**Background**

A small automation firm sets up welding cells, each to order for a single customer. Before a cell is built, its engineers take an arm to the customer's workshop, bolt it to a bench and trace the weld seams with a probe or a light tool. Their present arms are too heavy to carry in. They need a portable six-axis articulated arm, about 12 a year. The controller is a separate case and already exists.

**Goals**

- Carry 2 kg at the tool flange.
- Reach at least 500 mm from the vertical first axis to the wrist centre.
- Turn at 90°/s on the first three axes, 150°/s on forearm roll and wrist bend, and 180°/s on tool roll.
- Turn at least 130° each way at the waist and in forearm roll, 90° each way from straight in wrist bend, and 160° each way in tool roll.
- Hold the arm and its load when power is cut.
- Know its pose when switched on after transport, without a homing run.

**Constraints**

- Mass up to 35 kg, so that two people can carry it; it must also offer lifting points for a hoist.
- Height up to 850 mm above the bench with the upper arm upright, the forearm level and the tool pointing down, to pass under an extraction hood.
- The bench has four M8 threads on a 264 mm circle.
- Tools fit ISO 9409-1-31.5-4-M5.
- The controller supplies 48 V at 15 A (45 A peak) and 24 V at 2 A. Its emergency stop cuts the 48 V and the supply that holds the joints free.
- Dry indoor workshop with some grinding dust.

---

**What the joints must hold**

1. **Worst pose.** The arm is stretched forward with 2 kg on the flange. About 11.7 kg then hangs on the elbow, 155 mm ahead of the shoulder: 11.7 × 9.81 × 0.155 = 18 Nm. The upper arm's own weight brings that to about 20 Nm. The same sum about the elbow gives about 23 Nm. These masses are estimates until the parts are weighed.

2. **Lengths.** The shoulder axis lies 104 mm ahead of the waist and 320 mm above the bench. The upper arm is 165 mm long. The forearm's axis runs 76 mm above the elbow, and the wrist is 310 mm along it. With the shoulder 70° forward and the forearm 19° down, the wrist is 104 + 155 + 318 = 577 mm from the waist axis.

**Keeping the elbow's motor off the elbow**

3. **Parallelogram.** A motor at the elbow is the simple choice. Its motor kit, brake and gear alone weigh 1.6 kg, which adds 2.4 Nm at the shoulder, and its cables would flex with the arm. I put it on the turret, facing the shoulder's motor. An 88 mm crank and a 165 mm rear link turn the forearm, so its slope stays put when the shoulder moves. The price is a joint limit: crank and upper arm must stay 50° to 145° apart.

4. **Link force.** At 145° the elbow's 120 Nm peak acts on 88 × sin 145° = 50.5 mm, so the link carries 2.4 kN. Its double-row 3001 bearings are rated 3.9 kN standing. The crank's hub runs in a 6810 bearing inside the upper arm. The force closes there, and the gears' own bearings see only about 35 Nm of tilt (estimated) of the 91 allowed.

**A low waist**

5. **Motor in the base.** The base needs a fixed drum anyway, for its sockets and junction board. A waist motor stacked on top of that drum would start at 102 mm or higher, not at 21 mm as here. The arm would grow by at least 81 mm, from 751 to 832 mm, and use up nearly all the height allowed. The motor hangs down into the drum instead, on a pedestal, and its gear drives the deck. A 150 × 180 × 13 crossed roller bearing takes the arm's tilt.

6. **Torque into the deck.** Six M6 screws on a 30 mm circle hold 6 × 10.4 kN × 0.15 × 15 mm = 140 Nm by friction, above the 115 Nm peak. Three 5 mm dowels could take that peak alone at 2.6 kN each, or 130 N/mm² of shear. On the deck's 8 mm of aluminium they press with 64 N/mm², against a yield of about 275.

**Six drives from two motors**

7. **Motors and gears.** Strain wave gears give the ratio in one stage. Frameless motor kits let the wave generator sit directly on the rotor shaft, without a coupling. Joint torque is motor torque × ratio × 0.7, or the gear's limit if lower.

| Axis | Motor | Ratio | Needed | Rated / peak | Motor speed |
|---|---|---|---|---|---|
| Waist | 150 W | 120 | acceleration only | 40 / 115 Nm | 1800 rpm |
| Shoulder | 150 W | 160 | 20 Nm | 52 / 120 Nm | 2400 rpm |
| Elbow | 150 W | 160 | 23 Nm | 52 / 120 Nm | 2400 rpm |
| Roll | 60 W | 100 | under 5 Nm | 13 / 38 Nm | 2500 rpm |
| Bend | 60 W | 100 | under 3 Nm | 10 / 36 Nm | 2500 rpm |
| Tool roll | 60 W | 80 | 1 Nm, load 50 mm off axis | 10 / 30 Nm | 2400 rpm |

   The motors are rated at 3000 rpm. At about 3 kg m² (estimated), 40 Nm brings the waist to 90°/s in 0.12 s.

8. **Power cut.** Each motor has a spring-applied brake. At the elbow it holds 1.0 Nm × 160 = 160 Nm against 23 Nm. Turn counters, fed by two coin cells, keep the pose while the arm is off.

**A wrist motor that swings past the forearm**

9. **Offset tool axis.** Driving the tool from the forearm needs shafts or belts through two moving joints. I stand the motor on the wrist, opposite the tool, where it reaches 190 mm out. On the forearm's centreline it would strike the forearm as the tool straightens. The tool axis is therefore 75 mm to the side, and the 40 mm motor passes the 92 mm tube with 75 − 20 − 46 = 9 mm to spare, or 7.6 mm at a screw head.

**Cables round turning joints**

10. **Waist.** The motor fills the middle, so the cables rise outside in a 600 mm conduit to a bracket near the waist axis. The ends of travel ask for about 540 mm (estimated).

11. **Roll.** Six cables coil two turns and two thirds round the 38 mm roll shaft. The coil's radius runs from about 23 to 32 mm (estimated), between the shaft at 19 and a nylon liner at 35.3.

**Making twelve a year**

- Base and turning drum: A356, sand cast, then machined. The base from solid would start as a 20 kg disc. Casting asks for 1.5° of draft and stock on the seats.
- Cheeks, upper arm, crank, link, elbow bracket, forearm box, wrist housing and tilt body: 6061-T6, milled. No tooling is needed, and related bores are cut in one set-up where they can be reached from one side.
- Shoulder and wrist flanges, hubs, adapters and forearm tube: 6061-T6, turned, with the fits that must run true in one chucking where possible.
- Link pins, spindle, elbow shaft and tool flange: 42CrMo4, turned.
- Roll shaft and tie bar: 7075-T6, turned.
- Lid, base plates, sensor plates and conduit bracket: 5052 sheet, laser cut.
- Tail cover, coil clamps, saddle and liner: PA12, printed from powder.
- Bought: motor kits, gears, brakes, bearings, seals, sensors, buffers, conduit, connectors, fasteners and the warning label.

**Assembly and service**

1. Build the six drives on their adapters.
2. Fit board, sockets, warning label and pedestal to the base, then waist bearing, ring, turning drum and waist drive.
3. Build each cheek with its drive; add upper arm and crank, join the sides by the tie bar and screw them to the deck.
4. Lower the deck into the drum, set it true within 0.02 mm and screw it to the drum, then fit the dowels, the washer plate and the gear's screws.
5. Build the forearm with its coil, join it at the elbow and slide on the link.
6. Add wrist housing, bend drive, tilt body, tool drive and tool flange.
7. Plug in and tie the cables, which are laid as the joints are built, set the home sensors and close the covers.

The roll and wrist drives come out without touching the shoulder. Changing a shoulder or elbow drive means freeing the rear link, lifting the deck out of the drum, unscrewing the cheeks from below and parting them at the tie bar. The forearm must hang in a sling before the link comes off, since no brake holds it after that.

**Check against the brief**

- Payload 2 kg: met by calculation; the tightest static case is the elbow, 23 of 52 Nm.
- Reach 500 mm: met, 577 mm within the linkage's limits.
- Speeds: met by calculation, at 2500 motor rpm or less.
- Travel: the joints allow ±150° at waist and roll, ±100° in bend and ±180° in tool roll. Whether the conduits and the wrist's cable loops follow to both ends is to be tested; any that pulls tight must be lengthened.
- Holding without power: met by brake rating. The controller's brake outputs must bear 80 V; the buyer has yet to be asked whether they do. If not, the encoder boards need suppressors of lower voltage, and the brakes close a little later.
- Pose at power-up: met while the two coin cells last, about 15 months at 20 µA and 220 mAh; after a flat cell, its three axes are jogged to their flags. Both cells must therefore be changed yearly, with the arm switched on and its emergency stop pressed.
- Mass 35 kg: met, about 29 kg as the sum of the parts. An M8 thread in the top of each cheek takes an eye bolt for the hoist.
- Height 850 mm: met, 320 + 165 + 76 + 190 = 751 mm.
- Bench and tool patterns: met, with four 9 mm holes on 264 mm, and four M5 threads on 31.5 mm round a 20 mm recess.
- Supply: met at 24 V, with about 1.5 of 2 A. Not yet shown at 48 V: 14.1 of 15 A and 42 of 45 A peak leave little room on assumed motor currents. Those of the motors bought must be summed, and the amplifiers' limits lowered if they come out higher.
- Dust: to be tested. The waist, elbow, link and roll bearings are sealed, but motor caps and cable entries are only covered, and the seals of the gear units' output bearings must be checked on those bought. If dust gets in, caps and entries need gaskets.

Weak spots: unbolted in its transport pose, the arm tips at about 10° (estimated) and could fall off the bench. A 100 × 40 mm warning label on the base, opposite the sockets, therefore says that one carrier or the hoist holds the arm until all four bench bolts are tight. The wrist's cable passage leaves 1 mm of wall under a bearing seat; its strength must be worked out before release, and the 40 mm passage narrowed if it falls short. Gear, motor and brake sizes must be checked against those bought. Repeatability has not been worked out, and must be before the first arm is built.

design.py (build123d, millimetres) builds the pieces and their assembly, and ends with product, the parts list, where each made piece names the folder of its shop programs. Its other words: bodies: what moves as one, the first standing still; joins: how the copies of a body hold; joints: a tree, each at 0 in the pose drawn; loops: pins that close a linkage; couples: gears, screws, belts and cables; cables: drawn only; order: each copy with the way it comes from, and how far; show: about six seconds of the product at work; stands: false if it is held, hung or bolted down; mounted: what a wall, door or bench holds; part_of: the larger machine; yearly: how many are made in a year; spec: the ratings, loads, sizes and flows of such a product; drives: what moves each axis; tools: tool points with their payload; unit: two parts of one bought reducer or screw; tolerances: datums, sizes and fits that matter, by piece. Part 1 of 5:

FILE: design.py
"""Portable six-axis arm: parallelogram elbow, six strain wave drives, motors on the wrist, 2 kg payload."""

import math
from typing import NamedTuple

from build123d import *


# ---------------------------------------------------------------- Axes
SHOULDER_X, SHOULDER_Z = 104, 320
ARM_LENGTH = 165
CRANK_LENGTH = 88
CRANK_DROP = 4  # degrees by which the parallelogram's short sides hang below the forearm's line
FOREARM_RISE = 76
FOREARM_LENGTH = 310
WRIST_OFFSET = 75  # the tool motor swings past the forearm tube on the far side
POSE = {"waist": 5, "shoulder": -0.7, "elbow": -3, "roll": -8, "bend": 90, "tool roll": 0}
LIMITS = {"waist": (-150, 150), "shoulder": (-35, 70), "elbow": (-45, 60), "roll": (-150, 150), "bend": (-100, 100), "tool roll": (-180, 180)}
LINKAGE_STOPS = (44, 151)  # degrees between upper arm and crank at their buffer; the controller keeps them 50 to 145 apart
OVERRUN = 2  # degrees past a limit at which a buffer is met
# Transport pose: shoulder -35, elbow 9. The arm is lifted by two swivel eye bolts M8, screwed into the tops of the cheeks

# ---------------------------------------------------------------- Fits and holes
LEAD = 0.5  # lead-in chamfer of bores, spigots and shaft ends
PLAY, WIDE_PLAY = 0.04, 0.1  # comes off a spigot that is pushed in by hand, and off a large one
TIGHT = 0.04  # goes on a turned pin that is pressed in
PRINT_PLAY = 0.2  # on each side of a sintered nylon piece
UNDER = 0.02  # comes off the hole for a standard pin or a bearing that is pressed in
SNUG = 0.02  # goes on a pilot that centres the waist gear's fixed half; it is turned to suit its measured bore, and drawn home by its screws
EASE = 0.02  # comes off the two pilots in the turning drum, turned to suit likewise; they go in by hand, so no press bears on the waist bearing
DOWEL_SLOT = 1  # by which the slot for a pair's second dowel is longer than wide; it takes up the error of their distance
SLIDE, FLOAT = 0.02, 1  # play and end room of a bearing ring that floats, where another bearing holds the shaft endwise
BOND = 0.02  # room for retaining compound
END_FLOAT = 0.3  # behind a motor's rear bearing, which is bonded where it comes to lie
NIP = 0.15  # by which the waist bearing's rings stand proud of their seats, so that their clamps bear on them
# Bearing seats on shafts are k5, drawn at their nominal size
PITCH = {2.5: 0.45, 3: 0.5, 4: 0.7, 5: 0.8, 6: 1, 8: 1.25}
CLEARANCE = {2.5: 2.9, 3: 3.4, 4: 4.5, 5: 5.5, 6: 6.6, 8: 9}
COUNTERBORE = {3: 6.5, 4: 8, 5: 9.5, 6: 11}
DRILL_POINT, LARGEST_DRILL = 140, 25  # larger drills are flat-bottomed
LOCATING_DEPTH = 2  # of the recess by which a link sits on its gear's output

# ---------------------------------------------------------------- Base and waist
FOOT_D, FOOT_T, FOOT_CIRCLE, FOOT_BOLT = 285, 8, 264, 16
BASE_D, BASE_H, BASE_WALL = 240, 102, 6
WEB_TOP, WEB_T, WEB_HOLE, WEB_BOSS = 96, 5, 84, 83  # the web that carries the waist drive
WEB_LEAD = (41, 41)  # where the waist's home lead passes it
PLATE_T, PLATE_Z, PLATE_SPAN, PLATE_PITCH, PLATE_EDGE = 1.52, (12, 80), 102, 23, 5
WINDOW_W, WINDOW_Z = 150, (23, 69)  # behind each plate
LABEL_T, LABEL_Z, LABEL_SPAN = 0.2, (35, 75), 48  # the warning label, on the wall opposite the sockets
CONDUIT_D, CONDUIT_Z, CONDUIT_TURN, FITTING_THREAD, FITTING_D = 24, 50, -10, 25, 32  # both ends of the waist's conduit are turned toward the far side
SOCKET_Z, SOCKET_FACE, SOCKET_THREAD = (30, 62), 119, 20
RING_D, RING_T, RING_TOP, RING_CIRCLE, RING_SEAT = 228, 6, 122, 206, 222
WAIST_BEARING = (150, 180, 13)  # crossed roller RB15013
HUB_BORE, HUB_RIM, HUB_CIRCLE, HUB_TOP = 128, 160, 139, 120
PEDESTAL_D, PEDESTAL_BORE, PEDESTAL_CIRCLE = 104, 86, 95
WAIST_MOTOR_Z = 143
WAIST_STOP_R, WAIST_STOP_D, WAIST_STOP_TOP = 60, 26, 187  # a buffer under the deck meets a post on the drive
DRUM_D, DRUM_Z, DRUM_WALL, DRUM_NECK, DRUM_SEAT = 224, (134, 204), 4.5, 186, 128
DECK_D, DECK_T, DECK_CIRCLE, DECK_ANGLES, DRUM_BOSS = 218, 10, 200, (68, 113, 158), 16
DECK_POCKET, DECK_POCKET_DEPTH = (-86, -32, -32, 32, 9), 6  # lightens its underside behind the cheeks' load
WAIST_DOWEL, WASHER_PLATE = (5, 16), (44, 18, 3)  # six screws on a steel plate hold 140 N m of the waist's torque by friction; three dowels lock the joint, and bear the peak alone
WAIST_DOWEL_PLAY, WAIST_DOWEL_ROOM = 0.03, 0.2  # in the deck's holes, for the error of the bought flexspline's pattern, and endwise under the steel plate
CONDUIT_FOOT, CONDUIT_LEAN, CONDUIT_RISE = (26, -11), 25, 50  # the bracket in which the waist's conduit ends, between the cheeks
CONDUIT_SHEET, CONDUIT_BEND, CONDUIT_WIDTH, CONDUIT_LEGS, CONDUIT_CORNERS, CONDUIT_SCREWS = 3.04, 4, 44, (22, 70), (3, 12), (15, 14)
CLIP_PLACES, CLIP_LOOP, CLIP_TAB = ((24, -46, -90), (48, 26, 0), (24, 29, 45)), (12, 14), 12  # x, y and turn of the loops that keep the cables down on the deck
BEARING_TOP = RING_TOP - RING_T
BASE_TOP = BEARING_TOP - NIP
BEARING_BOTTOM = BEARING_TOP - WAIST_BEARING[2]
DECK_BOTTOM = DRUM_Z[1] - DECK_T
PEDESTAL_BOTTOM = WEB_TOP - LOCATING_DEPTH

# ---------------------------------------------------------------- Shoulder, linkage and elbow
CHEEK_R, CHEEK_IN, CHEEK_T, CHEEK_FOOT, CHEEK_ROUND = 62, 65, 15, (-62, 72), 2
CHEEK_SCREWS, CHEEK_DOWELS = (-38, 10, 25, 55), (-23, 40)
NEAR_BUSH, FAR_BUSH, CHEEK_GLAND = (-7, 216), (44, 230), (-7, 228)  # x and height at which the cables leave the cheeks
FLANGE_D, FLANGE_T, FLANGE_CIRCLE, FLANGE_SPIGOT = 112, 12, 103, 94
EYE_BOLT_ANGLE = 103  # on top of each cheek, over the centre of mass in the transport pose
TIE_R, TIE_ANGLE, TIE_D, TIE_SEATS = 62, 256, 18, (12, 10)  # a bar ties the cheeks, and carries the buffers of arm and crank
BUFFER, BUFFER_STEM, BUFFER_L = (32, 13.5), 14, {"long": 32, "plain": 20, "short": 12}  # polyurethane springs, stretched over their stems
LINKAGE_STOP_R, LINKAGE_PIN = 56, 70  # the buffer on the arm that the crank meets
HORN_R, HORN_TIP, HORN_LEAD = 56, 6, 22  # a horn's tip: from the axis, its radius, and degrees from its buffer
HOME_R, HOME_ANGLE, HOME_FLAG, FLAG_REACH, ARM_FLAG_ANGLE = 55, 202.5, 8, 56, 188
PILOT_BEARING, PILOT_SHOULDER = (50, 65, 7), 54  # 6810, between upper arm and crank; its outer ring is bonded where it comes to lie
CRANK_HUB_R, CRANK_HUB_BORE, CRANK_HUB_FLOOR, CRANK_HUB_SPIGOT = 30, 44, 5, (16, 6)
ARM_HUB_R, ARM_BOSS_D, ARM_HUB_BORE, ARM_HUB_FLOOR = 38, 64, 59, 29
ARM_EYE_R, ARM_BOW, ARM_BOW_AT, ARM_BOW_R, ARM_ROUND = 26, 42, 78, 200, 3
ARM_NEAR, ARM_FAR, ARM_FLOOR, ARM_WALL = 33, -15, 12, 6
ELBOW_BEARING = (15, 35, 11)  # angular contact 7202, back to back
ELBOW_SHIM = (-42, -40)  # ground to length, so that the pair is preloaded by 0.01 when the nut clamps it solid
ELBOW_NUT = (21, 7.6)
ELBOW_CAP_D, ELBOW_CAP_T, ELBOW_CIRCLE, ELBOW_SEAT, ELBOW_THREAD = 52, 3, 42, 20, 12
LINK_W, LINK_EYE_R, LINK_HEAD_R, LINK_HEAD_L, LINK_FACES, LINK_ROUND = 20, 18, 21, 10, (-33, -16), 3
LINK_BEARING, LINK_RACEWAY = (12, 28, 12), 2  # double-row angular contact 3001; its balls lie in the raceway, and hold the rings together endwise
LINK_CAP = (1, 3.5)  # wall and height
LINK_WALL, LINK_LIP, PIN_SEAT, PIN_HEAD, PIN_LOBE_R, CIRCLIP = 1.5, 1, 16, (19, 2), 15, (11.5, 1.1)  # groove for DIN 471 12 x 1
BRACKET_IN, BRACKET_OUT, BRACKET_TOP, BRACKET_X, BRACKET_LUG_R = 34, 46, 28, (-113, 52), 27
BRACKET_WEB, BRACKET_SCREWS, BRACKET_DOWEL = (10, -44), (-103, -36, 34), -68

# ---------------------------------------------------------------- Forearm, along its axis from the elbow
BOX_W, BOX_X, BOX_WALL, BOX_FLOOR = 96, (-116, 72), 7, 7
BOX_LEDGE, BOX_STEP_X, BOX_FRONT_WALL = (35, -32), -92, 8
GEAR_PLATE_X, GEAR_PLATE_SCREW, GEAR_PLATE_DOWEL, GEAR_PLATE_PLAY = (-24, -12), 24, 13, 0.2  # stands on the box's floor, and carries the roll drive
BOX_SPIGOT, BOX_BORE, BOX_NOTCH, NOTCH_R = (86, 90), 74, (26, 30), 3.5
FITTING_AT = (-62, 22)
LID_T, LID_X, LID_SCREWS = 3.04, -40, (-32, 16, 64)
COVER_T, COVER_X, COVER_TOP, COVER_TAIL, COVER_SCREWS = 2.5, -56, 55, (-198, -24, 39), ((-82, 0), (-109, -38))
COVER_PLAY, COVER_LEAD = 0.3, 1.2
TUBE_D, TUBE_END, TUBE_WEB, TUBE_SCREW_X = 92, 209, 188, 81
ROLL_STOP_R, ROLL_GROOVE = 34, (15, 9)  # a buffer on the collar runs in a groove of the tube's end
SUPPORT_BEARING = (35, 47, 7)  # 6807
SUPPORT_X, TUBE_SEAL = 190, (35, 45, 5)
ROLL_HUB_D, ROLL_HUB_T, ROLL_HUB_CIRCLE, ROLL_PILOT = 58, 10, 48, 40
ROLL_SHAFT_D, ROLL_SHAFT_BORE, ROLL_NOSE_BORE, ROLL_NOSE_CIRCLE, ROLL_FLANGE_T = 38, 30, 20, 28, 6
ROLL_WINDOW = (32, 18, 4)  # the cables' way into the shaft: length, width, corner
COIL_R, COIL_X, COIL_LANES = 26, (34, 140), (-10.2, -5.5, -1.6, 1.6, 5.5, 10.2)  # six cables side by side, from a clamp on the box to one on the shaft
COIL_CLAMP, COIL_CLAMP_PITCH, COIL_CLAMP_FLOOR, COIL_CLAMP_Z, COIL_CHANNEL = (42, 10, 9), 34, 4.5, 14, (26, 6.4)  # the channel is lower over the two thin cables
SADDLE_NOSE, SADDLE_ANGLE, SADDLE_WALL, SADDLE_FOOT, SADDLE_ARC = (-9, 8, 11.5), 150, 2, 9, (45, 180)  # the cables turn into the window round this nose
LINER_X, LINER_WALL = 61, 1.5
BOARD_X, BASE_BOARD_X = -94, 66
BOX_TOP = BOX_W / 2 - 3

# ---------------------------------------------------------------- Wrist, from the crossing of roll and bend axes
COLLAR_W, COLLAR_X, COLLAR_PILOT, COLLAR_WEB = 84, (-100, -79), 4, 8
WRIST_DISC, WRIST_FLAT, WRIST_FRONT, WRIST_CIRCLE, WRIST_WAIST = (34, 46), 46, 52, 100, 52
WRIST_FAR, WRIST_BORE, WRIST_FLOOR, WRIST_PASSAGE, WRIST_PAD, WRIST_BUSH_X = 29, 74, 17, 40, 43, -58
PASSAGE_OFFSET = 1  # toward the near side, so that the passage leaves a wall under the far bearing's seat
WRIST_PIN, WRIST_BUFFER = (8, 20), (14, 8)  # the stops of roll and bend: a rubber sleeve on a pin
BEND_STOP_R, BEND_STOP_ANGLE, BEND_DOG = 32, 41, (22, 7)  # a dog on the neck meets two of them; its radii at root and tip
TILT_W, TILT_Z, TILT_CORNER, TILT_FLOOR, TILT_OPENING = 74, (-34, 46), 12, 7, 32
NOSE_T, NOSE_CIRCLE, NOSE_PILOT, NOSE_SEAL = 12, 63, 48, (28, 35, 4)
NOSE_BEARING = (25, 37, 7)  # 6805
GEAR_DOWEL = (4, 20)  # stands between two screws of the wrist flange, and clocks the bend gear
SPINDLE_D, SPINDLE_FLANGE, KEY = 15, (35, 6), (4, 14)  # parallel key DIN 6885 A 4 x 4 x 14
TAPER_Z, TAPER, TAPER_DRAW = (-31, -13), 0.1, 1  # the flange is drawn onto a 1:10 taper, which carries the torque; the key clocks it
TOOL_FACE, TOOL_D, TOOL_T, TOOL_CIRCLE, TOOL_RECESS = -58, 40, 11, 31.5, (20, 9)  # ISO 9409-1-31.5-4-M5
TOOL_THREAD = 9.2  # the tool's four holes end short of the nose seal
END_WASHER = (17, 6.4, 3)  # DIN 7349
HOLDER_T, HOLDER_BOSS, PROBE_D, PROBE_TIP, PROBE_TAPER = 4, (20, 13), 8, -136, 48
PROBE_SEAT, PROBE_PLAY = 18, 0.01  # the shank is ground to h6
SENSOR_PLATE, SENSOR_PLATE_PITCH, BARREL_SENSOR = (58, 44, 3.04), 50, (5, 25)
BEND_FLAG_R, TOOL_FLAG_R, FLAG_D, FLAG_L, SENSING_GAP = 27, 21, 4, 20, 0.8
FLAT_SENSOR, FLAT_SENSOR_PITCH = (26, 14, 8), 18


# ---------------------------------------------------------------- Drives
class Motor(NamedTuple):
    """z = 0 is the mounting face; the gear lies below, brake and encoder above."""
    body: float
    square: float
    corner: float
    flange: float
    circle: float
    screw: float
    stator: float
    air: float
    seat: float
    bearing: tuple
    shoulder: float
    seal: float
    brake: float
    brake_circle: float
    brake_screw: float
    lead_hole: float


LARGE = Motor(body=58, square=60, corner=78, flange=8, circle=70, screw=4, stator=50, air=28, seat=11, bearing=(8, 22, 7), shoulder=19, seal=18,
              brake=44, brake_circle=36, brake_screw=3, lead_hole=4)
SMALL = Motor(body=40, square=42, corner=54, flange=6, circle=46, screw=3, stator=34, air=20, seat=9, bearing=(6, 19, 6), shoulder=17, seal=16,
              brake=30, brake_circle=24, brake_screw=2.5, lead_hole=3)
MOTOR_LENGTH, CAP_Z, CAP_WALL, CAP_SCREW_Z, OUTLET_Z = 122, 59, 2, 63, 110
STACK_Z, REAR_BEARING_Z, BRAKE_Z = (14, 44), 55, (67, 91)
SHAFT_Z, SHAFT_FLAT, MAGNET = (-24, 94.5), 0.5, (6, 2.5)  # the magnet turns 0.9 under the encoder's chip
SHAFT_RELIEF, SHAFT_TIP_Z, BRAKE_SPIGOT, BRAKE_STEP = 0.02, 89.5, 2, 2  # the bearings slide up to their seats; a sleeve centres the magnet, and a spigot the brake
ENCODER_D, ENCODER_FLAT, ENCODER_CIRCLE, ENCODER_STANDOFF = 32, 12.5, 24, 8
ADAPTER_T, ADAPTER_BOSS, ADAPTER_SPIGOT, SEAL_Z, SEAL_W = 15, 6, 3, -7, 5
GEAR_PILOT, CORD, CORD_GROOVE = 2, 1.5, (1.9, 1.2)  # O-ring round the gear's pilot, squeezed 20 %
BOARD_T, JUNCTION, JUNCTION_PITCH, JUNCTION_STANDOFF = 1.6, (36, 66), (28, 58), 6
PORTS = {"axis": (-16, 0, 16), "trunk": -14, "home": (2, 11, 20)}  # along the junction board's long edges
ENCODER_PORT, BRAKE_PORT = (0, 9), (-6, -8)
BUSH_D, BUSH_BORE, BUSH_GRIP, BUSH_SLEEVE, TIE_W, LEAD_BUSH = 14, 11, 3.8, (13, 5), 2.5, 6
BUSH_RELIEF, CABLE_GRIP = (18, 5), 0.3  # the recess in a thick wall in which a bush's barb latches, and what a clamp squeezes a cable's jacket by
HEAVY, LIGHT, THIN, TRUNK = 5.5, 4.5, 3, 6  # cables: large motors' power; small motors' power and all signals; sensors; junction to socket


class Gear(NamedTuple):
    """Strain wave gear; z = 0 is the face on the adapter, the output face lies at -length."""
    size: int
    flange: float
    flange_t: float
    body: float
    length: float
    pilot: float
    cup: float
    circle: float
    screws: int
    screw: float
    output: float
    output_circle: float
    output_screws: int
    output_screw: float
    bore: float


GEAR_14 = Gear(14, flange=73, flange_t=7, body=56, length=29, pilot=38, cup=35, circle=65, screws=6, screw=4, output=31, output_circle=23, output_screws=6, output_screw=4, bore=11)
GEAR_17 = Gear(17, flange=79, flange_t=8, body=63, length=32, pilot=48, cup=43, circle=71, screws=6, screw=4, output=38, output_circle=27, output_screws=6, output_screw=5, bore=10)
GEAR_20 = Gear(20, flange=93, flange_t=8, body=72, length=33, pilot=56, cup=51, circle=82, screws=6, screw=5, output=45, output_circle=32, output_screws=8, output_screw=6, bore=14)
GEAR_25 = Gear(25, flange=85, flange_t=14, body=67, length=38, pilot=65, cup=62, circle=75, screws=8, screw=4, output=40, output_circle=30, output_screws=6, output_screw=6, bore=18)
RACE_W, WAIST_SEAL, GEAR_COVER_END = 12, (40, 52, 5), -35

SIDE = Rot(90, 0, 0)  # a flat piece that lies in the arm's plane, its z toward the near side
AXIAL = Rot(0, 90, 0)  # a round piece that lies along the forearm
FLIP = Rot(180, 0, 0)
BENCH = Pos(0, 0, FOOT_BOLT - FOOT_T)  # the bench's top; the foot bolts go into it
BASE = BENCH * Rot(0, 0, -POSE["waist"])
SHOULDER = BENCH * Pos(SHOULDER_X, 0, SHOULDER_Z) * SIDE
ARM = SHOULDER * Rot(0, 0, -POSE["shoulder"])
CRANK_ANGLE = 180 + CRANK_DROP - POSE["elbow"]
CRANK = SHOULDER * Rot(0, 0, CRANK_ANGLE)
LOWER_PIN = CRANK * Pos(CRANK_LENGTH, 0, 0)
LINK = LOWER_PIN * Rot(0, 0, -CRANK_ANGLE - POSE["shoulder"])
UPPER_PIN = LINK * Pos(0, ARM_LENGTH, 0)
ELBOW = ARM * Pos(0, ARM_LENGTH, 0) * Rot(0, 0, POSE["shoulder"] - POSE["elbow"])
BOX = ELBOW * SIDE.inverse() * Pos(0, 0, FOREARM_RISE)
TUBE = BOX * AXIAL
ROLLED = BOX * Rot(POSE["roll"], 0, 0)
ROLL = ROLLED * AXIAL
WRIST = ROLLED * Pos(FOREARM_LENGTH, 0, 0)
TILT = WRIST * Pos(0, WRIST_OFFSET, 0)

SHOULDER_FACE = CHEEK_IN + CHEEK_T + FLANGE_T
SHOULDER_OUTPUT = SHOULDER_FACE - ADAPTER_T - GEAR_20.length
ROLL_FACE = GEAR_PLATE_X[0] - GEAR_17.flange_t - ADAPTER_T
ROLL_OUTPUT = ROLL_FACE + ADAPTER_T + GEAR_17.length
BEND_FACE = WRIST_DISC[1] + FLANGE_T
BEND_OUTPUT = BEND_FACE - ADAPTER_T - GEAR_14.length
TOOL_MOTOR_FACE = TILT_Z[1] + GEAR_14.flange_t + ADAPTER_T
TOOL_OUTPUT = TOOL_MOTOR_FACE - ADAPTER_T - GEAR_14.length
BEND_MOTOR_TURN, BEND_OUTPUT_TURN = 45, 30

ADAPTER = {1: BASE * Pos(0, 0, WAIST_MOTOR_Z) * FLIP,
           2: SHOULDER * Pos(0, 0, SHOULDER_FACE),
           3: SHOULDER * Rot(0, 180, 0) * Pos(0, 0, SHOULDER_FACE),
           4: BOX * Pos(ROLL_FACE, 0, 0) * Rot(0, -90, 0),
           5: WRIST * SIDE * Pos(0, 0, BEND_FACE),
           6: TILT * Pos(0, 0, TOOL_MOTOR_FACE) * Rot(0, 0, 90)}
MOTOR = {axis: at * Rot(0, 0, BEND_MOTOR_TURN * (axis == 5)) for axis, at in ADAPTER.items()}
GEAR = {axis: at * Pos(0, 0, -ADAPTER_T) for axis, at in ADAPTER.items()}
OUTPUT_TURN = {1: -POSE["waist"], 2: -POSE["shoulder"], 3: -CRANK_ANGLE, 4: -POSE["roll"], 5: BEND_OUTPUT_TURN, 6: -90}
OUTPUT = {axis: at * Rot(0, 0, OUTPUT_TURN[axis]) for axis, at in GEAR.items()}
LARGE_AT, SMALL_AT = [MOTOR[axis] for axis in (1, 2, 3)], [MOTOR[axis] for axis in (4, 5, 6)]


# ---------------------------------------------------------------- Features
def polar(radius, angle):
    return radius * math.cos(math.radians(angle)), radius * math.sin(math.radians(angle))


def steps(start, *lands):
    """The corners (diameter, z) of a stepped round from z = start; each land is (diameter, the z at which it ends[, radius of that edge])."""
    corners = []
    for diameter, end, *radius in lands:
        corners += [(diameter, start), (diameter, end, *radius)]
        start = end
    return corners


class Round(NamedTuple):
    """A turned section: its outside and its bore, each as corners from low z to high z."""
    outer: list
    inner: list = None
    lead: float = LEAD

    def path(self):
        """The closed section as (diameter, z, radius of the arc that arrives there, side); square outside corners get their lead-in."""
        inner = self.inner or [(0, self.outer[0][1]), (0, self.outer[-1][1])]
        loop = [(Vector(c[0] / 2, c[1]), c[2:], side) for side, run in (("outer", self.outer), ("inner", inner[::-1])) for c in run]
        path = []
        for (before, _, _), (here, radius, side), (after, _, _) in zip(loop[-1:] + loop, loop, loop[1:] + loop[:1]):
            come, go = here - before, after - here
            if here.X and come.normalized().cross(go.normalized()).Z > 0.99:
                cut = radius[0] if radius else round(min(self.lead, 0.4 * come.length, 0.4 * go.length), 1)
                a, b = here - come.normalized() * cut, here + go.normalized() * cut
                path += [(2 * a.X, a.Y, 0, side), (2 * b.X, b.Y, cut if radius else 0, side)][:2 if cut else 1]
            else:
                path.append((2 * here.X, here.Y, 0, side))
        return path

    def sketch(self):
        path = self.path()
        with BuildSketch(Plane.XZ) as section:
            with BuildLine():
                for (d0, z0, *_), (d1, z1, radius, _) in zip(path[-1:] + path, path):
                    RadiusArc((d0 / 2, z0), (d1 / 2, z1), -radius) if radius else Line((d0 / 2, z0), (d1 / 2, z1))
            make_face()
        return section.sketch


def tube(outer, inner, z0, z1, lead=LEAD):
    return Round(steps(z0, (outer, z1)), steps(z0, (inner, z1)), lead)


def belt(*circles):
    """An outline of tangents and arcs round circles (x, y, r), anticlockwise; a negative r is an inside corner, and 0 a sharp one."""
    following = circles[1:] + circles[:1]
    ways = [math.atan2(b[1] - a[1], b[0] - a[0]) - math.asin((b[2] - a[2]) / math.dist(a[:2], b[:2])) for a, b in zip(circles, following)]
    touch = lambda c, way: (c[0] + c[2] * math.sin(way), c[1] - c[2] * math.cos(way))
    with BuildSketch() as outline:
        with BuildLine():
            for circle, after, come, go in zip(circles, following, ways[-1:] + ways, ways):
                if circle[2]:
                    turn = (go - come) % math.tau if circle[2] > 0 else -((come - go) % math.tau)
                    ThreePointArc(touch(circle, come), touch(circle, come + turn / 2), touch(circle, go))
                Line(touch(circle, go), touch(after, go))
        make_face()
    return outline.sketch


def panel(x0, x1, y0, y1, r=0):
    return belt((x0 + r, y0 + r, r), (x1 - r, y0 + r, r), (x1 - r, y1 - r, r), (x0 + r, y1 - r, r))


def disc(diameter, x=(-math.inf, math.inf), y=(-math.inf, math.inf)):
    """A circle, cut flat where it passes the limits."""
    limits = [max(-diameter, min(diameter, v)) for v in (*x, *y)]
    with BuildSketch() as outline:
        Circle(diameter / 2)
        add(panel(*limits), mode=Mode.INTERSECT)
    return outline.sketch


def slab(outline, start, end, plane=Plane.XY, mode=Mode.ADD):
    """Extrudes an outline between two heights over a plane."""
    extrude(plane.offset(start) * outline, amount=end - start, dir=plane.z_dir, mode=mode)


def face_at(part, axis, height):
    return part.faces().filter_by(axis).filter_by_position(axis, height - 0.01, height + 0.01).sort_by(SortBy.AREA)[-1]


class Holes(NamedTuple):
    """Equal holes; each place lies on the face, its z pointing out of the metal."""
    kind: str  # drilled, tapped, reamed, bored, milled, or slotted along the place's x
    places: list
    d: float
    depth: float
    through: bool = False
    counterbore: tuple = (0, 0)
    countersink: float = 0
    fine: float = 0

    @property
    def pitch(self):
        return self.fine or PITCH[self.d]

    @property
    def pilot(self):
        """Diameter and full depth of the drill that goes first."""
        if self.kind == "tapped":
            return math.ceil(round(self.d - self.pitch, 2) * 10) / 10, self.depth + (0 if self.through else 3 * self.pitch)
        if self.kind == "reamed":
            return round(self.d - (0.2 if self.d < 13 else 0.5), 1), self.depth + (0 if self.through else 1)
        return self.d, self.depth

    @property
    def seats(self):
        """Where the screws' heads bear."""
        return [place * Pos(0, 0, -self.counterbore[1]) for place in self.places]

    def sketch(self):
        r, (wide, deep), (pilot, drilled) = self.d / 2, self.counterbore, self.pilot
        if wide:
            corners = [(wide / 2, 0), (wide / 2, -deep), (r, -deep)]
        else:
            lead = self.countersink / 2 - r if self.countersink else LEAD * (self.kind in ("reamed", "bored", "milled"))
            corners = [(r + lead, 0), (r, -lead)] if lead else [(r, 0)]
        corners.append((r, -self.depth))
        if drilled > self.depth:
            corners += [(pilot / 2, -self.depth), (pilot / 2, -drilled)]
        point = 0 if self.through or self.kind in ("bored", "milled") or pilot > LARGEST_DRILL else pilot / 2 / math.tan(math.radians(DRILL_POINT / 2))
        with BuildSketch(Plane.XZ) as section:
            Polygon((0, 0), (0, -drilled - point), *corners[::-1], align=None)
        return section.sketch


def slot_outline(width):
    return belt((-DOWEL_SLOT / 2, 0, width / 2), (DOWEL_SLOT / 2, 0, width / 2))


def dowel_slot(width, depth):
    with BuildPart() as slot:
        slab(slot_outline(width + 2 * LEAD), -LEAD, LEAD)
        chamfer(face_at(slot, Axis.Z, -LEAD).edges(), LEAD)
        slab(slot_outline(width), -depth, -LEAD)
    return slot.part


def drill(*patterns):
    for holes in patterns:
        cutter = dowel_slot(holes.d, holes.depth) if holes.kind == "slotted" else revolve(holes.sketch(), Axis.Z, mode=Mode.PRIVATE)
        add([place * cutter for place in holes.places], mode=Mode.SUBTRACT)


def clear(places, screw, depth, sunk=0):
    return Holes("drilled", places, CLEARANCE[screw], depth, True, (COUNTERBORE[screw], sunk) if sunk else (0, 0))


def tapped(places, screw, depth, through=False, fine=0):
    return Holes("tapped", places, screw, depth, through, fine=fine)


def seat(bearing):
    return bearing[1] - UNDER, bearing[2]


def on_top(z, points):
    return [Pos(x, y, z) for x, y in points]


def underneath(z, points):
    return [Pos(x, y, z) * FLIP for x, y in points]


def bolt_circle(diameter, count, start=0):
    return [polar(diameter / 2, start + 360 * k / count) for k in range(count)]


def radial(diameter, z, angles):
    return [Rot(0, 0, angle) * Pos(diameter / 2, 0, z) * Rot(0, 90, 0) for angle in angles]


def moved(frame, places):
    return [frame * place for place in places]


def crosswise(places):
    return [place * Rot(0, 0, 90) for place in places]


CENTRE = [(0, 0)]


# ---------------------------------------------------------------- Motors
def motor_bolts(m, turn=0):
    return bolt_circle(m.circle, 4, 45 + turn)


def brake_bolts(m):
    return bolt_circle(m.brake_circle, 3, 90)


def lead_point(m):
    return 0, -(m.stator - 2 - m.lead_hole) / 2


def shaft_flat(m):
    return m.bearing[0] / 2 - SHAFT_FLAT


ENCODER_BOLTS = bolt_circle(ENCODER_CIRCLE, 2)
ENCODER_Z = BRAKE_Z[1] + ENCODER_STANDOFF


def housing_section(m):
    return Round(steps(0, (m.corner, m.flange), (m.body, CAP_Z), (m.body - 2 * CAP_WALL - WIDE_PLAY, BRAKE_Z[0])),
                 steps(0, (m.stator, STACK_Z[1]), (m.stator - 2, REAR_BEARING_Z), (m.bearing[1] + BOND, REAR_BEARING_Z + m.bearing[2] + END_FLOAT),
                       (m.shoulder, BRAKE_Z[0] - BRAKE_SPIGOT - 0.5), (m.shoulder + BRAKE_STEP, BRAKE_Z[0])))


def housing_holes(m):
    bulkhead = BRAKE_Z[0] - REAR_BEARING_Z
    return {"flange": clear(on_top(m.flange, motor_bolts(m)), m.screw, m.flange),
            "brake": tapped(on_top(BRAKE_Z[0], brake_bolts(m)), m.brake_screw, bulkhead, True),
            "leads": Holes("drilled", on_top(BRAKE_Z[0], [lead_point(m)]), m.lead_hole, bulkhead, True),
            "cap": tapped(radial(m.body - 2 * CAP_WALL, CAP_SCREW_Z, (0, 180)), 2.5, 5)}


def housing_square(m):
    return disc(m.corner + 6, (-m.square / 2, m.square / 2), (-m.square / 2, m.square / 2))


def make_motor_housing(m):
    with BuildPart() as housing:
        revolve(housing_section(m).sketch(), Axis.Z)
        slab(housing_square(m), 0, BRAKE_Z[0], mode=Mode.INTERSECT)
        drill(*housing_holes(m).values())
    return housing.part


def cap_section(m):
    return Round(steps(CAP_Z, (m.body, MOTOR_LENGTH, 2)), steps(CAP_Z, (m.body - 2 * CAP_WALL, MOTOR_LENGTH - 3), (0, MOTOR_LENGTH)))


def cap_holes(m):
    return {"screws": clear(radial(m.body, CAP_SCREW_Z, (0, 180)), 2.5, 2 * CAP_WALL),
            "outlet": Holes("drilled", radial(m.body, OUTLET_Z, [-90]), BUSH_D, 3 * CAP_WALL, True)}


def make_motor_cap(m):
    with BuildPart() as cap:
        revolve(cap_section(m).sketch(), Axis.Z)
        drill(*cap_holes(m).values())
    return cap.part


def journals(m):
    """The ground lands of a rotor shaft's front and rear end, each as (diameter, from, to)."""
    d, front, rear = m.bearing[0], ADAPTER_BOSS - m.bearing[2] - 0.5, REAR_BEARING_Z + m.bearing[2] + 0.5
    return ([(d - SHAFT_RELIEF, SHAFT_Z[0], front), (d, front, ADAPTER_BOSS)],
            [(d, REAR_BEARING_Z, rear), *([(d - SHAFT_RELIEF, rear, SHAFT_TIP_Z)] if d > MAGNET[0] else []), (MAGNET[0] - SHAFT_RELIEF, SHAFT_TIP_Z if d > MAGNET[0] else rear, SHAFT_Z[1])])


def rotor_shaft_section(m):
    front, rear = ([(d, end) for d, _, end in lands] for lands in journals(m))
    return Round(steps(SHAFT_Z[0], *front, (m.seat, STACK_Z[1]), (m.seat + 3, STACK_Z[1] + 6), (m.seat, REAR_BEARING_Z), *rear), lead=0.3)


def rotor_shaft_thread(m):
    return tapped(underneath(SHAFT_Z[0], CENTRE), m.screw, 9)


SHAFT_FLATS = ((SHAFT_Z[0], GEAR_PILOT - ADAPTER_T + 1), (BRAKE_Z[0], SHAFT_Z[1]))  # they drive the wave generator and the brake's hub


def make_rotor_shaft(m):
    with BuildPart() as shaft:
        revolve(rotor_shaft_section(m).sketch(), Axis.Z)
        for start, end in SHAFT_FLATS:
            slab(panel(-m.seat, m.seat, shaft_flat(m), m.seat), start, end, mode=Mode.SUBTRACT)
        drill(rotor_shaft_thread(m))
    return shaft.part


def make_stator(m):
    winding, inside = m.stator - 4, m.air + 2
    with BuildPart() as stator:
        revolve(Round(steps(STACK_Z[0] - 6, (winding, STACK_Z[0]), (m.stator - PLAY, STACK_Z[1]), (winding, STACK_Z[1] + 6)),
                      steps(STACK_Z[0] - 6, (inside, STACK_Z[0]), (m.air, STACK_Z[1]), (inside, STACK_Z[1] + 6))).sketch(), Axis.Z)
    return stator.part


def make_ring(outer, inner, z0, z1, lead=0.3):
    with BuildPart() as ring:
        revolve(tube(outer, inner, z0, z1, lead).sketch(), Axis.Z)
    return ring.part


def make_rotor(m):
    return make_ring(m.air - 1, m.seat + PLAY, *STACK_Z)


def d_bore(m):
    return disc(m.bearing[0], y=(-m.seat, shaft_flat(m) + 0.01))


BRAKE_DISC_Z = (BRAKE_Z[0] + 3, BRAKE_Z[0] + 6)


def make_brake(m):
    hub, lining = m.bearing[0] + 6, m.brake_circle - 5
    with BuildPart() as brake:
        revolve(Round(steps(BRAKE_Z[0] - BRAKE_SPIGOT, (m.shoulder + BRAKE_STEP - SLIDE, BRAKE_Z[0]), (m.brake, BRAKE_Z[1])),
                      steps(BRAKE_Z[0] - BRAKE_SPIGOT, (hub, BRAKE_DISC_Z[0] - 0.1), (lining, BRAKE_DISC_Z[1] + 0.1), (hub, BRAKE_Z[1]))).sketch(), Axis.Z)
        drill(clear(on_top(BRAKE_Z[1], brake_bolts(m)), m.brake_screw, BRAKE_Z[1] - BRAKE_Z[0]), tapped(on_top(BRAKE_Z[1], ENCODER_BOLTS), 2.5, 7))
        slab(panel(-m.lead_hole / 2, m.lead_hole / 2, -m.brake, lead_point(m)[1] + m.lead_hole / 2), *BRAKE_Z, mode=Mode.SUBTRACT)
    return brake.part


def brake_square(m, play=0):
    half = (m.bearing[0] + 3 + play) / 2
    return disc(m.bearing[0] + 5.5 + play, (-half, half), (-half, half))


def make_brake_hub(m):
    with BuildPart() as hub:
        slab(brake_square(m), BRAKE_Z[0], BRAKE_Z[0] + 9)
        slab(d_bore(m), *BRAKE_Z, mode=Mode.SUBTRACT)
    return hub.part


def make_brake_disc(m):
    """It slides on the hub's square, so that the springs clamp both its faces."""
    with BuildPart() as brake_disc:
        slab(disc(m.brake_circle - 6), *BRAKE_DISC_Z)
        slab(brake_square(m, PLAY), *BRAKE_Z, mode=Mode.SUBTRACT)
    return brake_disc.part


MAGNET_SLEEVE = tube(MAGNET[0] + 2, MAGNET[0] + BOND, SHAFT_TIP_Z, SHAFT_Z[1] + MAGNET[1], 0.3)


def make_magnet_sleeve():
    with BuildPart() as sleeve:
        revolve(MAGNET_SLEEVE.sketch(), Axis.Z)
    return sleeve.part


def make_encoder_board():
    with BuildPart() as board:
        slab(disc(ENCODER_D, y=(-ENCODER_FLAT, ENCODER_D)), 0, BOARD_T)
        drill(Holes("drilled", on_top(BOARD_T, ENCODER_BOLTS), 2.7, BOARD_T, True))
    return board.part


JUNCTION_BOLTS = [(x * JUNCTION_PITCH[0] / 2, y * JUNCTION_PITCH[1] / 2) for x in (-1, 1) for y in (-1, 1)]


def make_junction_board():
    with BuildPart() as board:
        slab(panel(-JUNCTION[0] / 2, JUNCTION[0] / 2, -JUNCTION[1] / 2, JUNCTION[1] / 2), 0, BOARD_T)
        drill(Holes("drilled", on_top(BOARD_T, JUNCTION_BOLTS), 3.2, BOARD_T, True))
    return board.part


# ---------------------------------------------------------------- Strain wave gears
# An O-ring seals the motor's side. The link shuts the output's bore; the rim of that bore and the waist gear's cover take liquid gasket, not drawn
def gear_bolts(g, between=False):
    return bolt_circle(g.circle, g.screws, 180 / g.screws * (between or g is GEAR_25))


def output_bolts(g, turn=0):
    return bolt_circle(g.output_circle, g.output_screws, turn)


def pilot_play(g):
    """The bare set is centred by its pilots alone, which are ground to h5."""
    return 0.01 if g is GEAR_25 else PLAY


def gear_threads(g):
    return tapped(on_top(0, gear_bolts(g, between=True)), g.screw, g.flange_t, True)


def output_threads(g):
    return tapped(underneath(-g.length, output_bolts(g)), g.output_screw, RACE_W - 1.5)


def waist_dowels(turn):
    return bolt_circle(GEAR_25.output_circle, 3, turn)


def make_circular_spline(g):
    lands = [(g.body, -g.flange_t)] * (g is GEAR_25) + [(g.flange, 0), (g.pilot - pilot_play(g), GEAR_PILOT)]
    bottom = -g.flange_t - GEAR_PILOT * (g is GEAR_25)
    with BuildPart() as spline:
        revolve(Round(steps(bottom, *[(d - PLAY * (z < 0), z) for d, z in lands]), steps(bottom, (g.cup + 0.3, GEAR_PILOT)), 0.3).sketch(), Axis.Z)
        drill(clear(on_top(0, gear_bolts(g)), g.screw, g.flange_t))
        if g is GEAR_14:
            drill(gear_threads(g))
    return spline.part


def race(diameter, z0, z1, rollers=2):
    """The V of a crossed roller race."""
    middle = (z0 + z1) / 2
    return [(diameter, z0), (diameter, middle - rollers), (diameter + 2 * rollers, middle), (diameter, middle + rollers), (diameter, z1)]


def make_gear_outer_ring(g):
    low, high = 3 - g.length, RACE_W - g.length
    with BuildPart() as ring:
        revolve(Round(steps(low, (g.body - PLAY, -g.flange_t)), race(g.cup + 8.1, low, high) + steps(high, (g.cup + 9, -g.flange_t)), 0).sketch(), Axis.Z)
    return ring.part


def make_gear_inner_ring(g):
    low, high = 3 - g.length, RACE_W - g.length
    with BuildPart() as ring:
        revolve(Round(steps(-g.length, (g.output - PLAY, low)) + race(g.cup + 8, low, high), steps(-g.length, (g.bore, high)), 0).sketch(), Axis.Z)
        drill(output_threads(g)._replace(through=True))
    return ring.part


def make_flexspline(g):
    """The cup; that of the bare size 25 set ends in a boss with threads and blind dowel holes."""
    floor = RACE_W - g.length
    bottom, boss = (-g.length, g.output - pilot_play(g)) if g is GEAR_25 else (floor, g.output)
    with BuildPart() as cup:
        revolve(Round(steps(bottom, (boss, floor + 1), (g.cup, 0)), steps(bottom, (g.bore, floor + 1.6), (g.cup - 1.2, 0)), 0).sketch(), Axis.Z)
        if g is GEAR_25:
            drill(output_threads(g)._replace(through=True), Holes("reamed", underneath(-g.length, waist_dowels(-90)), WAIST_DOWEL[0], WAIST_DOWEL[1] / 2 + WAIST_DOWEL_ROOM))
    return cup.part


WAVE_HUB_END = SHAFT_Z[0] + ADAPTER_T - 3


def make_wave_generator(g, m):
    hub, width = m.bearing[0] + 8, round(g.cup / 6)
    with BuildPart() as cam:
        revolve(Round(steps(WAVE_HUB_END, (hub, -width - 0.5), (g.cup - 1.4, -0.5), (hub, GEAR_PILOT)), steps(WAVE_HUB_END, (CLEARANCE[m.screw], GEAR_PILOT))).sketch(), Axis.Z)
        slab(d_bore(m), SHAFT_Z[0] + ADAPTER_T, GEAR_PILOT, mode=Mode.SUBTRACT)
    return cam.part


# ---------------------------------------------------------------- Adapters: each carries a motor's front bearing and seal, and centres its gear
def adapter_section(m, g, diameter, spigot=None, spigot_below=True):
    """spigot: the diameter that centres the adapter in its link, on the gear's side or on the motor's."""
    lands = [(diameter, 0)]
    if spigot:
        lands = [(spigot, ADAPTER_SPIGOT - ADAPTER_T), (diameter, 0)] if spigot_below else [(diameter, -ADAPTER_SPIGOT), (spigot, 0)]
    return Round(steps(-ADAPTER_T, *lands, (m.stator - 2 * PLAY, ADAPTER_BOSS)),
                 steps(-ADAPTER_T, (g.pilot + 2 * CORD_GROOVE[0], CORD_GROOVE[1] - ADAPTER_T), (g.pilot, GEAR_PILOT + 0.5 - ADAPTER_T), (m.bearing[0] + 4, SEAL_Z),
                       (m.seal, ADAPTER_BOSS - m.bearing[2]), (m.bearing[1] + BOND, ADAPTER_BOSS)), 0.3)


def motor_threads(m, turn=0):
    return tapped(on_top(0, motor_bolts(m, turn)), m.screw, m.flange + 1.2)


def sensor_bolts(radius, angle):
    x, y = polar(radius, angle)
    return [(x + dx, y + dy) for dx, dy in bolt_circle(FLAT_SENSOR_PITCH, 2, angle + 90)]


WAIST_LOBE_R = WAIST_STOP_D / 2 + 2
WAIST_ADAPTER_D = 2 * (WAIST_STOP_R + WAIST_LOBE_R + 1)  # as turned
WAIST_ADAPTER = adapter_section(LARGE, GEAR_25, WAIST_ADAPTER_D, PEDESTAL_BORE + SNUG, spigot_below=False)
PEDESTAL_BOLTS = bolt_circle(PEDESTAL_CIRCLE, 6, 30)
WAIST_ADAPTER_HOLES = {"motor": motor_threads(LARGE),
                       "gear": tapped(underneath(-ADAPTER_T, gear_bolts(GEAR_25)), GEAR_25.screw, 9),
                       "pedestal": clear(underneath(-ADAPTER_T, PEDESTAL_BOLTS), 5, ADAPTER_T - ADAPTER_SPIGOT, 5.5),
                       "sensor": tapped(underneath(-ADAPTER_T, sensor_bolts(WAIST_STOP_R, 0)), 3, 7),
                       "post's seat": Holes("bored", underneath(-ADAPTER_T, [(-WAIST_STOP_R, 0)]), WAIST_STOP_D, LOCATING_DEPTH),
                       "post": clear(on_top(-ADAPTER_SPIGOT, [(-WAIST_STOP_R, 0)]), 8, ADAPTER_T - ADAPTER_SPIGOT)}


def waist_adapter_outline():
    """With a lobe for the home sensor and one for the stop."""
    rim = (0, 0, PEDESTAL_D / 2 + 2)
    return belt(rim, (WAIST_STOP_R, -FLAT_SENSOR_PITCH / 2, 7), (WAIST_STOP_R, FLAT_SENSOR_PITCH / 2, 7), rim, (-WAIST_STOP_R, 0, WAIST_LOBE_R))


def make_waist_adapter():
    with BuildPart() as adapter:
        revolve(WAIST_ADAPTER.sketch(), Axis.Z)
        slab(waist_adapter_outline(), -ADAPTER_T, ADAPTER_BOSS, mode=Mode.INTERSECT)
        drill(*WAIST_ADAPTER_HOLES.values())
    return adapter.part


WAIST_STOP_FOOT = WAIST_MOTOR_Z + ADAPTER_T - LOCATING_DEPTH
WAIST_STOP = Round(steps(WAIST_STOP_FOOT, (WAIST_STOP_D - PLAY, WAIST_STOP_TOP)))
WAIST_STOP_THREAD = tapped(underneath(WAIST_STOP_FOOT, CENTRE), 8, 17)


def make_waist_stop():
    with BuildPart() as stop:
        revolve(WAIST_STOP.sketch(), Axis.Z)
        drill(WAIST_STOP_THREAD)
    return stop.part


BUFFER_POST_END = WAIST_STOP_TOP - BUFFER_L["plain"]  # this end is also the waist's home flag
BUFFER_POST = Round(steps(BUFFER_POST_END, (BUFFER_STEM, WAIST_STOP_TOP), (WAIST_STOP_D - PLAY, DECK_BOTTOM + LOCATING_DEPTH)))
BUFFER_POST_THREAD = tapped(on_top(DECK_BOTTOM + LOCATING_DEPTH, CENTRE), 8, 19)


def make_buffer_post():
    with BuildPart() as post:
        revolve(BUFFER_POST.sketch(), Axis.Z)
        drill(BUFFER_POST_THREAD)
    return post.part


SHOULDER_FLANGE = adapter_section(LARGE, GEAR_20, FLANGE_D, FLANGE_SPIGOT - PLAY)
FLANGE_BOLTS = bolt_circle(FLANGE_CIRCLE, 8)
SHOULDER_FLANGE_HOLES = {"motor": motor_threads(LARGE), "cheek": clear(on_top(0, FLANGE_BOLTS), 4, FLANGE_T),
                         "gear": tapped(underneath(-ADAPTER_T, gear_bolts(GEAR_20)), GEAR_20.screw, 9.5)}


def make_shoulder_flange():
    with BuildPart() as flange:
        revolve(SHOULDER_FLANGE.sketch(), Axis.Z)
        drill(*SHOULDER_FLANGE_HOLES.values())
    return flange.part


WRIST_FLANGE = adapter_section(SMALL, GEAR_14, FLANGE_D, WRIST_BORE - PLAY)
WRIST_BOLTS = [(x, y) for x, y in bolt_circle(WRIST_CIRCLE, 8) if max(x, y) < WRIST_FLAT]  # none at the two flats
WRIST_FLANGE_HOLES = {"motor": motor_threads(SMALL, BEND_MOTOR_TURN), "housing": clear(on_top(0, WRIST_BOLTS), 4, FLANGE_T),
                      "gear": clear(on_top(0, gear_bolts(GEAR_14, between=True)), GEAR_14.screw, ADAPTER_T, 5.5),
                      "dowel": Holes("reamed", on_top(0, [polar(GEAR_14.circle / 2, 180)]), GEAR_DOWEL[0] - UNDER, ADAPTER_T, True)}


def wrist_disc_outline(diameter=FLANGE_D):
    return disc(diameter, (-FLANGE_D, WRIST_FRONT), (-FLANGE_D, WRIST_FLAT))


def make_wrist_flange():
    with BuildPart() as flange:
        revolve(WRIST_FLANGE.sketch(), Axis.Z)
        slab(wrist_disc_outline(FLANGE_D + 2), -ADAPTER_T, ADAPTER_BOSS, mode=Mode.INTERSECT)
        drill(*WRIST_FLANGE_HOLES.values())
    return flange.part


def plain_adapter_holes(g):
    return {"motor": motor_threads(SMALL), "gear": clear(on_top(0, gear_bolts(g)), g.screw, ADAPTER_T)}


def make_plain_adapter(g):
    """For the roll and the tool drive; its screws pass through the gear's flange into the link."""
    with BuildPart() as adapter:
        revolve(adapter_section(SMALL, g, g.flange).sketch(), Axis.Z)
        drill(*plain_adapter_holes(g).values())
    return adapter.part


# ---------------------------------------------------------------- Base
BASE_OUTSIDE = Round(steps(0, (FOOT_D, FOOT_T, 3), (BASE_D, BASE_H, 2), (RING_SEAT - 2 * WIDE_PLAY, BASE_TOP)),
                     steps(0, (WEB_HOLE, PEDESTAL_BOTTOM), (PEDESTAL_D, WEB_TOP), (WAIST_BEARING[1] - 8, BEARING_BOTTOM), (WAIST_BEARING[1] - UNDER, BASE_TOP)))
RING_BOLTS = bolt_circle(RING_CIRCLE, 12)
BASE_BOARD_BOLTS = [(BASE_BOARD_X + x, y) for x, y in JUNCTION_BOLTS]
PLATE_ANGLES = [PLATE_PITCH * k for k in range(-2, 3)]
PLATE_ROWS = (PLATE_Z[0] + PLATE_EDGE, PLATE_Z[1] - PLATE_EDGE)
SOCKET_PLACES = [place for z in SOCKET_Z for place in radial(2 * SOCKET_FACE, z, [90])]

BASE_HOLES = {"foot": clear(on_top(FOOT_T, bolt_circle(FOOT_CIRCLE, 4, 45)), 8, FOOT_T),
              "dowels": Holes("reamed", on_top(FOOT_T, bolt_circle(FOOT_CIRCLE, 2, 10)), 6, FOOT_T, True),
              "ring": tapped(on_top(BASE_TOP, RING_BOLTS), 8, 16),
              "pedestal": tapped(on_top(PEDESTAL_BOTTOM, PEDESTAL_BOLTS), 5, PEDESTAL_BOTTOM - WEB_BOSS, True),
              "lead": Holes("drilled", on_top(WEB_TOP, [WEB_LEAD]), LEAD_BUSH, WEB_TOP - WEB_BOSS, True),
              "board": tapped(underneath(WEB_BOSS, BASE_BOARD_BOLTS), 3, 7.5),
              "plates": tapped([place for z in PLATE_ROWS for side in (0, 180) for place in radial(BASE_D, z, [side + a for a in PLATE_ANGLES])], 3, BASE_WALL + 3, True),
              "sockets": tapped(SOCKET_PLACES, SOCKET_THREAD, BASE_WALL + 3, True, fine=1.5)}
SOCKET_SPOTS = Holes("milled", [place * Pos(0, 0, 2) for place in SOCKET_PLACES], 28, 2)


def base_room(stock=0):
    """The cast hollow, with 1.5 degrees of draft; stock is left on the bosses for facing."""
    wall, roof, low, ring = BASE_D / 2 - BASE_WALL, WEB_TOP - WEB_T, WEB_BOSS - stock, PEDESTAL_D / 2 + 2
    lean = math.tan(math.radians(1.5))
    with BuildPart() as room:
        revolve(Plane.XZ * belt((0, -10, 0), (wall + 10 * lean, -10, 0), (wall - (roof - 6) * lean - 6, roof - 6, 6), (ring + 4.2, roof - 4, 4), (ring, low, 0), (0, low, 0)), Axis.Z)
        boss = revolve(Plane.XZ * belt((0, low, 0), (5.5, low, 0), (8.7, roof - 3, -3), (9, roof, 0), (9, roof + 1, 0), (0, roof + 1, 0)), Axis.Z, mode=Mode.PRIVATE)
        add([place * boss for place in on_top(0, [*BASE_BOARD_BOLTS, WEB_LEAD])], mode=Mode.SUBTRACT)
    return room.part


def base_window():
    return panel(-WINDOW_W / 2, WINDOW_W / 2, *WINDOW_Z, 9)


def make_base():
    with BuildPart() as base:
        revolve(BASE_OUTSIDE.sketch(), Axis.Z)
        add(base_room(), mode=Mode.SUBTRACT)
        slab(base_window(), -BASE_D, BASE_D, Plane.YZ, Mode.SUBTRACT)
        drill(SOCKET_SPOTS, *BASE_HOLES.values())
    return base.part


PLATE_HOLES = clear([place for z in PLATE_ROWS for place in radial(BASE_D + 2 * PLATE_T, z, PLATE_ANGLES)], 3, 2 * PLATE_T)
CONDUIT_HOLE = Holes("drilled", radial(BASE_D + 2 * PLATE_T, CONDUIT_Z, [CONDUIT_TURN]), FITTING_THREAD + 0.5, 3 * PLATE_T, True)


def make_base_plate(conduit=False):
    with BuildPart() as plate:
        revolve(Plane.XZ.rotated((0, 0, -PLATE_SPAN / 2)) * panel(BASE_D / 2, BASE_D / 2 + PLATE_T, *PLATE_Z), Axis.Z, PLATE_SPAN)
        drill(PLATE_HOLES, *[CONDUIT_HOLE] * conduit)
    return plate.part


def make_warning_label():
    """Bent round the base's wall, between the two plates."""
    with BuildPart() as label:
        revolve(Plane.XZ.rotated((0, 0, -LABEL_SPAN / 2)) * panel(BASE_D / 2, BASE_D / 2 + LABEL_T, *LABEL_Z), Axis.Z, LABEL_SPAN)
    return label.part


WAIST_RING = Round(steps(BASE_H + 0.5, (RING_D, RING_TOP)), steps(BASE_H + 0.5, (RING_SEAT, BEARING_TOP), (WAIST_BEARING[1] - 8, RING_TOP)))
WAIST_RING_HOLES = clear(on_top(RING_TOP, RING_BOLTS), 8, RING_T)


def make_waist_ring():
    with BuildPart() as ring:
        revolve(WAIST_RING.sketch(), Axis.Z)
        drill(WAIST_RING_HOLES)
    return ring.part


def make_waist_bearing_ring(outer):
    bore, outside, _ = WAIST_BEARING
    raceway = race((bore + outside) / 2 - 3 + 0.1 * outer, BEARING_BOTTOM, BEARING_TOP, 3)
    with BuildPart() as ring:
        revolve((Round(steps(BEARING_BOTTOM, (outside, BEARING_TOP)), raceway) if outer else Round(raceway, steps(BEARING_BOTTOM, (bore, BEARING_TOP)))).sketch(), Axis.Z)
    return ring.part


WAIST_HUB = Round(steps(WEB_TOP + 2, (HUB_RIM, BEARING_BOTTOM), (WAIST_BEARING[0], BEARING_TOP - LEAD), (WAIST_BEARING[0] - EASE, HUB_TOP - NIP)), steps(WEB_TOP + 2, (HUB_BORE, HUB_TOP - NIP)))
HUB_BOLTS = bolt_circle(HUB_CIRCLE, 8, 22.5)
WAIST_HUB_HOLES = tapped(on_top(HUB_TOP - NIP, HUB_BOLTS), 5, 14)


def make_waist_hub():
    with BuildPart() as hub:
        revolve(WAIST_HUB.sketch(), Axis.Z)
        drill(WAIST_HUB_HOLES)
    return hub.part


PEDESTAL_TOP = WAIST_MOTOR_Z + ADAPTER_SPIGOT
PEDESTAL = tube(PEDESTAL_D + SNUG, PEDESTAL_BORE, PEDESTAL_BOTTOM, PEDESTAL_TOP)
PEDESTAL_HOLES = clear(on_top(PEDESTAL_TOP, PEDESTAL_BOLTS), 5, PEDESTAL_TOP - PEDESTAL_BOTTOM)


def make_pedestal():
    with BuildPart() as pedestal:
        revolve(PEDESTAL.sketch(), Axis.Z)
        drill(PEDESTAL_HOLES)
    return pedestal.part


GEAR_COVER = Round(steps(GEAR_COVER_END, (GEAR_25.flange, -GEAR_25.flange_t)),
                   steps(GEAR_COVER_END, (WAIST_SEAL[1], GEAR_COVER_END + WAIST_SEAL[2]), (WAIST_SEAL[0] + 4, GEAR_COVER_END + 7), (GEAR_25.cup + 2, -GEAR_25.flange_t - 2.5),
                         (GEAR_25.body, -GEAR_25.flange_t)))
GEAR_COVER_HOLES = clear(underneath(GEAR_COVER_END, gear_bolts(GEAR_25)), GEAR_25.screw, -GEAR_COVER_END - GEAR_25.flange_t, 12.5)


def make_gear_cover():
    with BuildPart() as cover:
        revolve(GEAR_COVER.sketch(), Axis.Z)
        drill(GEAR_COVER_HOLES)
    return cover.part


# ---------------------------------------------------------------- Turret
DRUM_OUTSIDE = Round(steps(BEARING_TOP, (HUB_RIM, RING_TOP + 2), (DRUM_NECK, DRUM_Z[0]), (DRUM_D, DRUM_Z[1])),
                     steps(BEARING_TOP, (WAIST_BEARING[0], HUB_TOP), (HUB_BORE, DECK_BOTTOM), (DECK_D, DRUM_Z[1])))
DECK_BOLTS = [polar(DECK_CIRCLE / 2, side * angle) for side in (1, -1) for angle in DECK_ANGLES]
DRUM_FLOOR = DRUM_Z[0] + DRUM_WALL
DRUM_HOLES = {"hub": clear(on_top(DRUM_SEAT, HUB_BOLTS), 5, DRUM_SEAT - HUB_TOP), "deck": tapped(on_top(DECK_BOTTOM, DECK_BOLTS), 6, 15)}
DRUM_SEAT_D = HUB_CIRCLE + 13


def drum_room(stock=0):
    """The cast hollow, with 1.5 degrees of draft and a boss for each deck screw; stock is left on the seat of the hub's screws."""
    wall, floor, top, low = DRUM_D / 2 - DRUM_WALL, DRUM_FLOOR, DRUM_Z[1] + 10, DRUM_SEAT + stock
    lean = math.tan(math.radians(1.5))
    rim = wall + (top - DECK_BOTTOM) * lean
    with BuildPart() as room:
        revolve(Plane.XZ * belt((0, low, 0), (DRUM_SEAT_D / 2, low, 0), (DRUM_SEAT_D / 2, DRUM_SEAT + 3.5, 0), (DRUM_NECK / 2 - 3, floor - 4, -4), (wall - (DECK_BOTTOM - floor - 5) * lean - 5, floor + 5, 5),
                                (rim, top, 0), (0, top, 0)), Axis.Z)
        flank = [(DECK_CIRCLE / 2, -DRUM_BOSS / 2 - 6.5, -4), (DRUM_D / 2 - 7, -2 * DRUM_BOSS, 0), (DRUM_D / 2 + 2, -2 * DRUM_BOSS, 0)]
        foot = belt((DECK_CIRCLE / 2, 0, DRUM_BOSS / 2 + 1.5), *flank, *[(x, -y, r) for x, y, r in flank[::-1]])
        boss = extrude(Plane.XY.offset(DRUM_Z[0]) * foot, amount=DECK_BOTTOM + 2 - DRUM_Z[0], dir=(0, 0, 1), taper=1.5, mode=Mode.PRIVATE)
        add([Rot(0, 0, side * angle) * boss for side in (1, -1) for angle in DECK_ANGLES], mode=Mode.SUBTRACT)
    return room.part


def make_turning_drum():
    with BuildPart() as drum:
        revolve(DRUM_OUTSIDE.sketch(), Axis.Z)
        add(drum_room(), mode=Mode.SUBTRACT)
        drill(*DRUM_HOLES.values())
    return drum.part


CHEEK_MIDDLE = CHEEK_IN + CHEEK_T / 2
both_sides = lambda points: [(x, side * y) for side in (-1, 1) for x, y in points]
CONDUIT_BRACKET = Pos(*CONDUIT_FOOT, DRUM_Z[1]) * Rot(0, 0, CONDUIT_TURN)
CONDUIT_BOLTS = both_sides([CONDUIT_SCREWS])
DECK_CLIPS = [Pos(x, y, DRUM_Z[1]) * Rot(0, 0, turn) * Pos(CLIP_TAB, 0, 0) for x, y, turn in CLIP_PLACES]
DECK = Round(steps(DECK_BOTTOM, (DECK_D - EASE, DRUM_Z[1])), steps(DECK_BOTTOM, (GEAR_25.output, DECK_BOTTOM + LOCATING_DEPTH), (0, DRUM_Z[1])))
DECK_HOLES = {"drum": clear(on_top(DRUM_Z[1], DECK_BOLTS), 6, DECK_T, 6.2),
              "gear": clear(on_top(DRUM_Z[1], output_bolts(GEAR_25)), GEAR_25.output_screw, DECK_T),
              "cheeks": clear(on_top(DRUM_Z[1], both_sides([(x, CHEEK_MIDDLE) for x in CHEEK_SCREWS])), 6, DECK_T),
              "dowels": Holes("reamed", on_top(DRUM_Z[1], both_sides([(x, CHEEK_MIDDLE) for x in CHEEK_DOWELS])), 6 - UNDER, DECK_T, True),
              "post": clear(on_top(DRUM_Z[1], [(WAIST_STOP_R, 0)]), 8, DECK_T),
              "post's seat": Holes("bored", underneath(DECK_BOTTOM, [(WAIST_STOP_R, 0)]), WAIST_STOP_D, LOCATING_DEPTH),
              "gear's dowels": Holes("reamed", on_top(DRUM_Z[1], waist_dowels(90)), WAIST_DOWEL[0] + WAIST_DOWEL_PLAY, DECK_T - LOCATING_DEPTH, True),
              "bracket": tapped(moved(CONDUIT_BRACKET, on_top(0, CONDUIT_BOLTS)), 4, DECK_T, True),
              "clips": tapped(DECK_CLIPS, 3, DECK_T, True)}


def make_deck():
    with BuildPart() as deck:
        revolve(DECK.sketch(), Axis.Z)
        slab(panel(*DECK_POCKET), DECK_BOTTOM, DECK_BOTTOM + DECK_POCKET_DEPTH, mode=Mode.SUBTRACT)
        drill(*DECK_HOLES.values())
    return deck.part
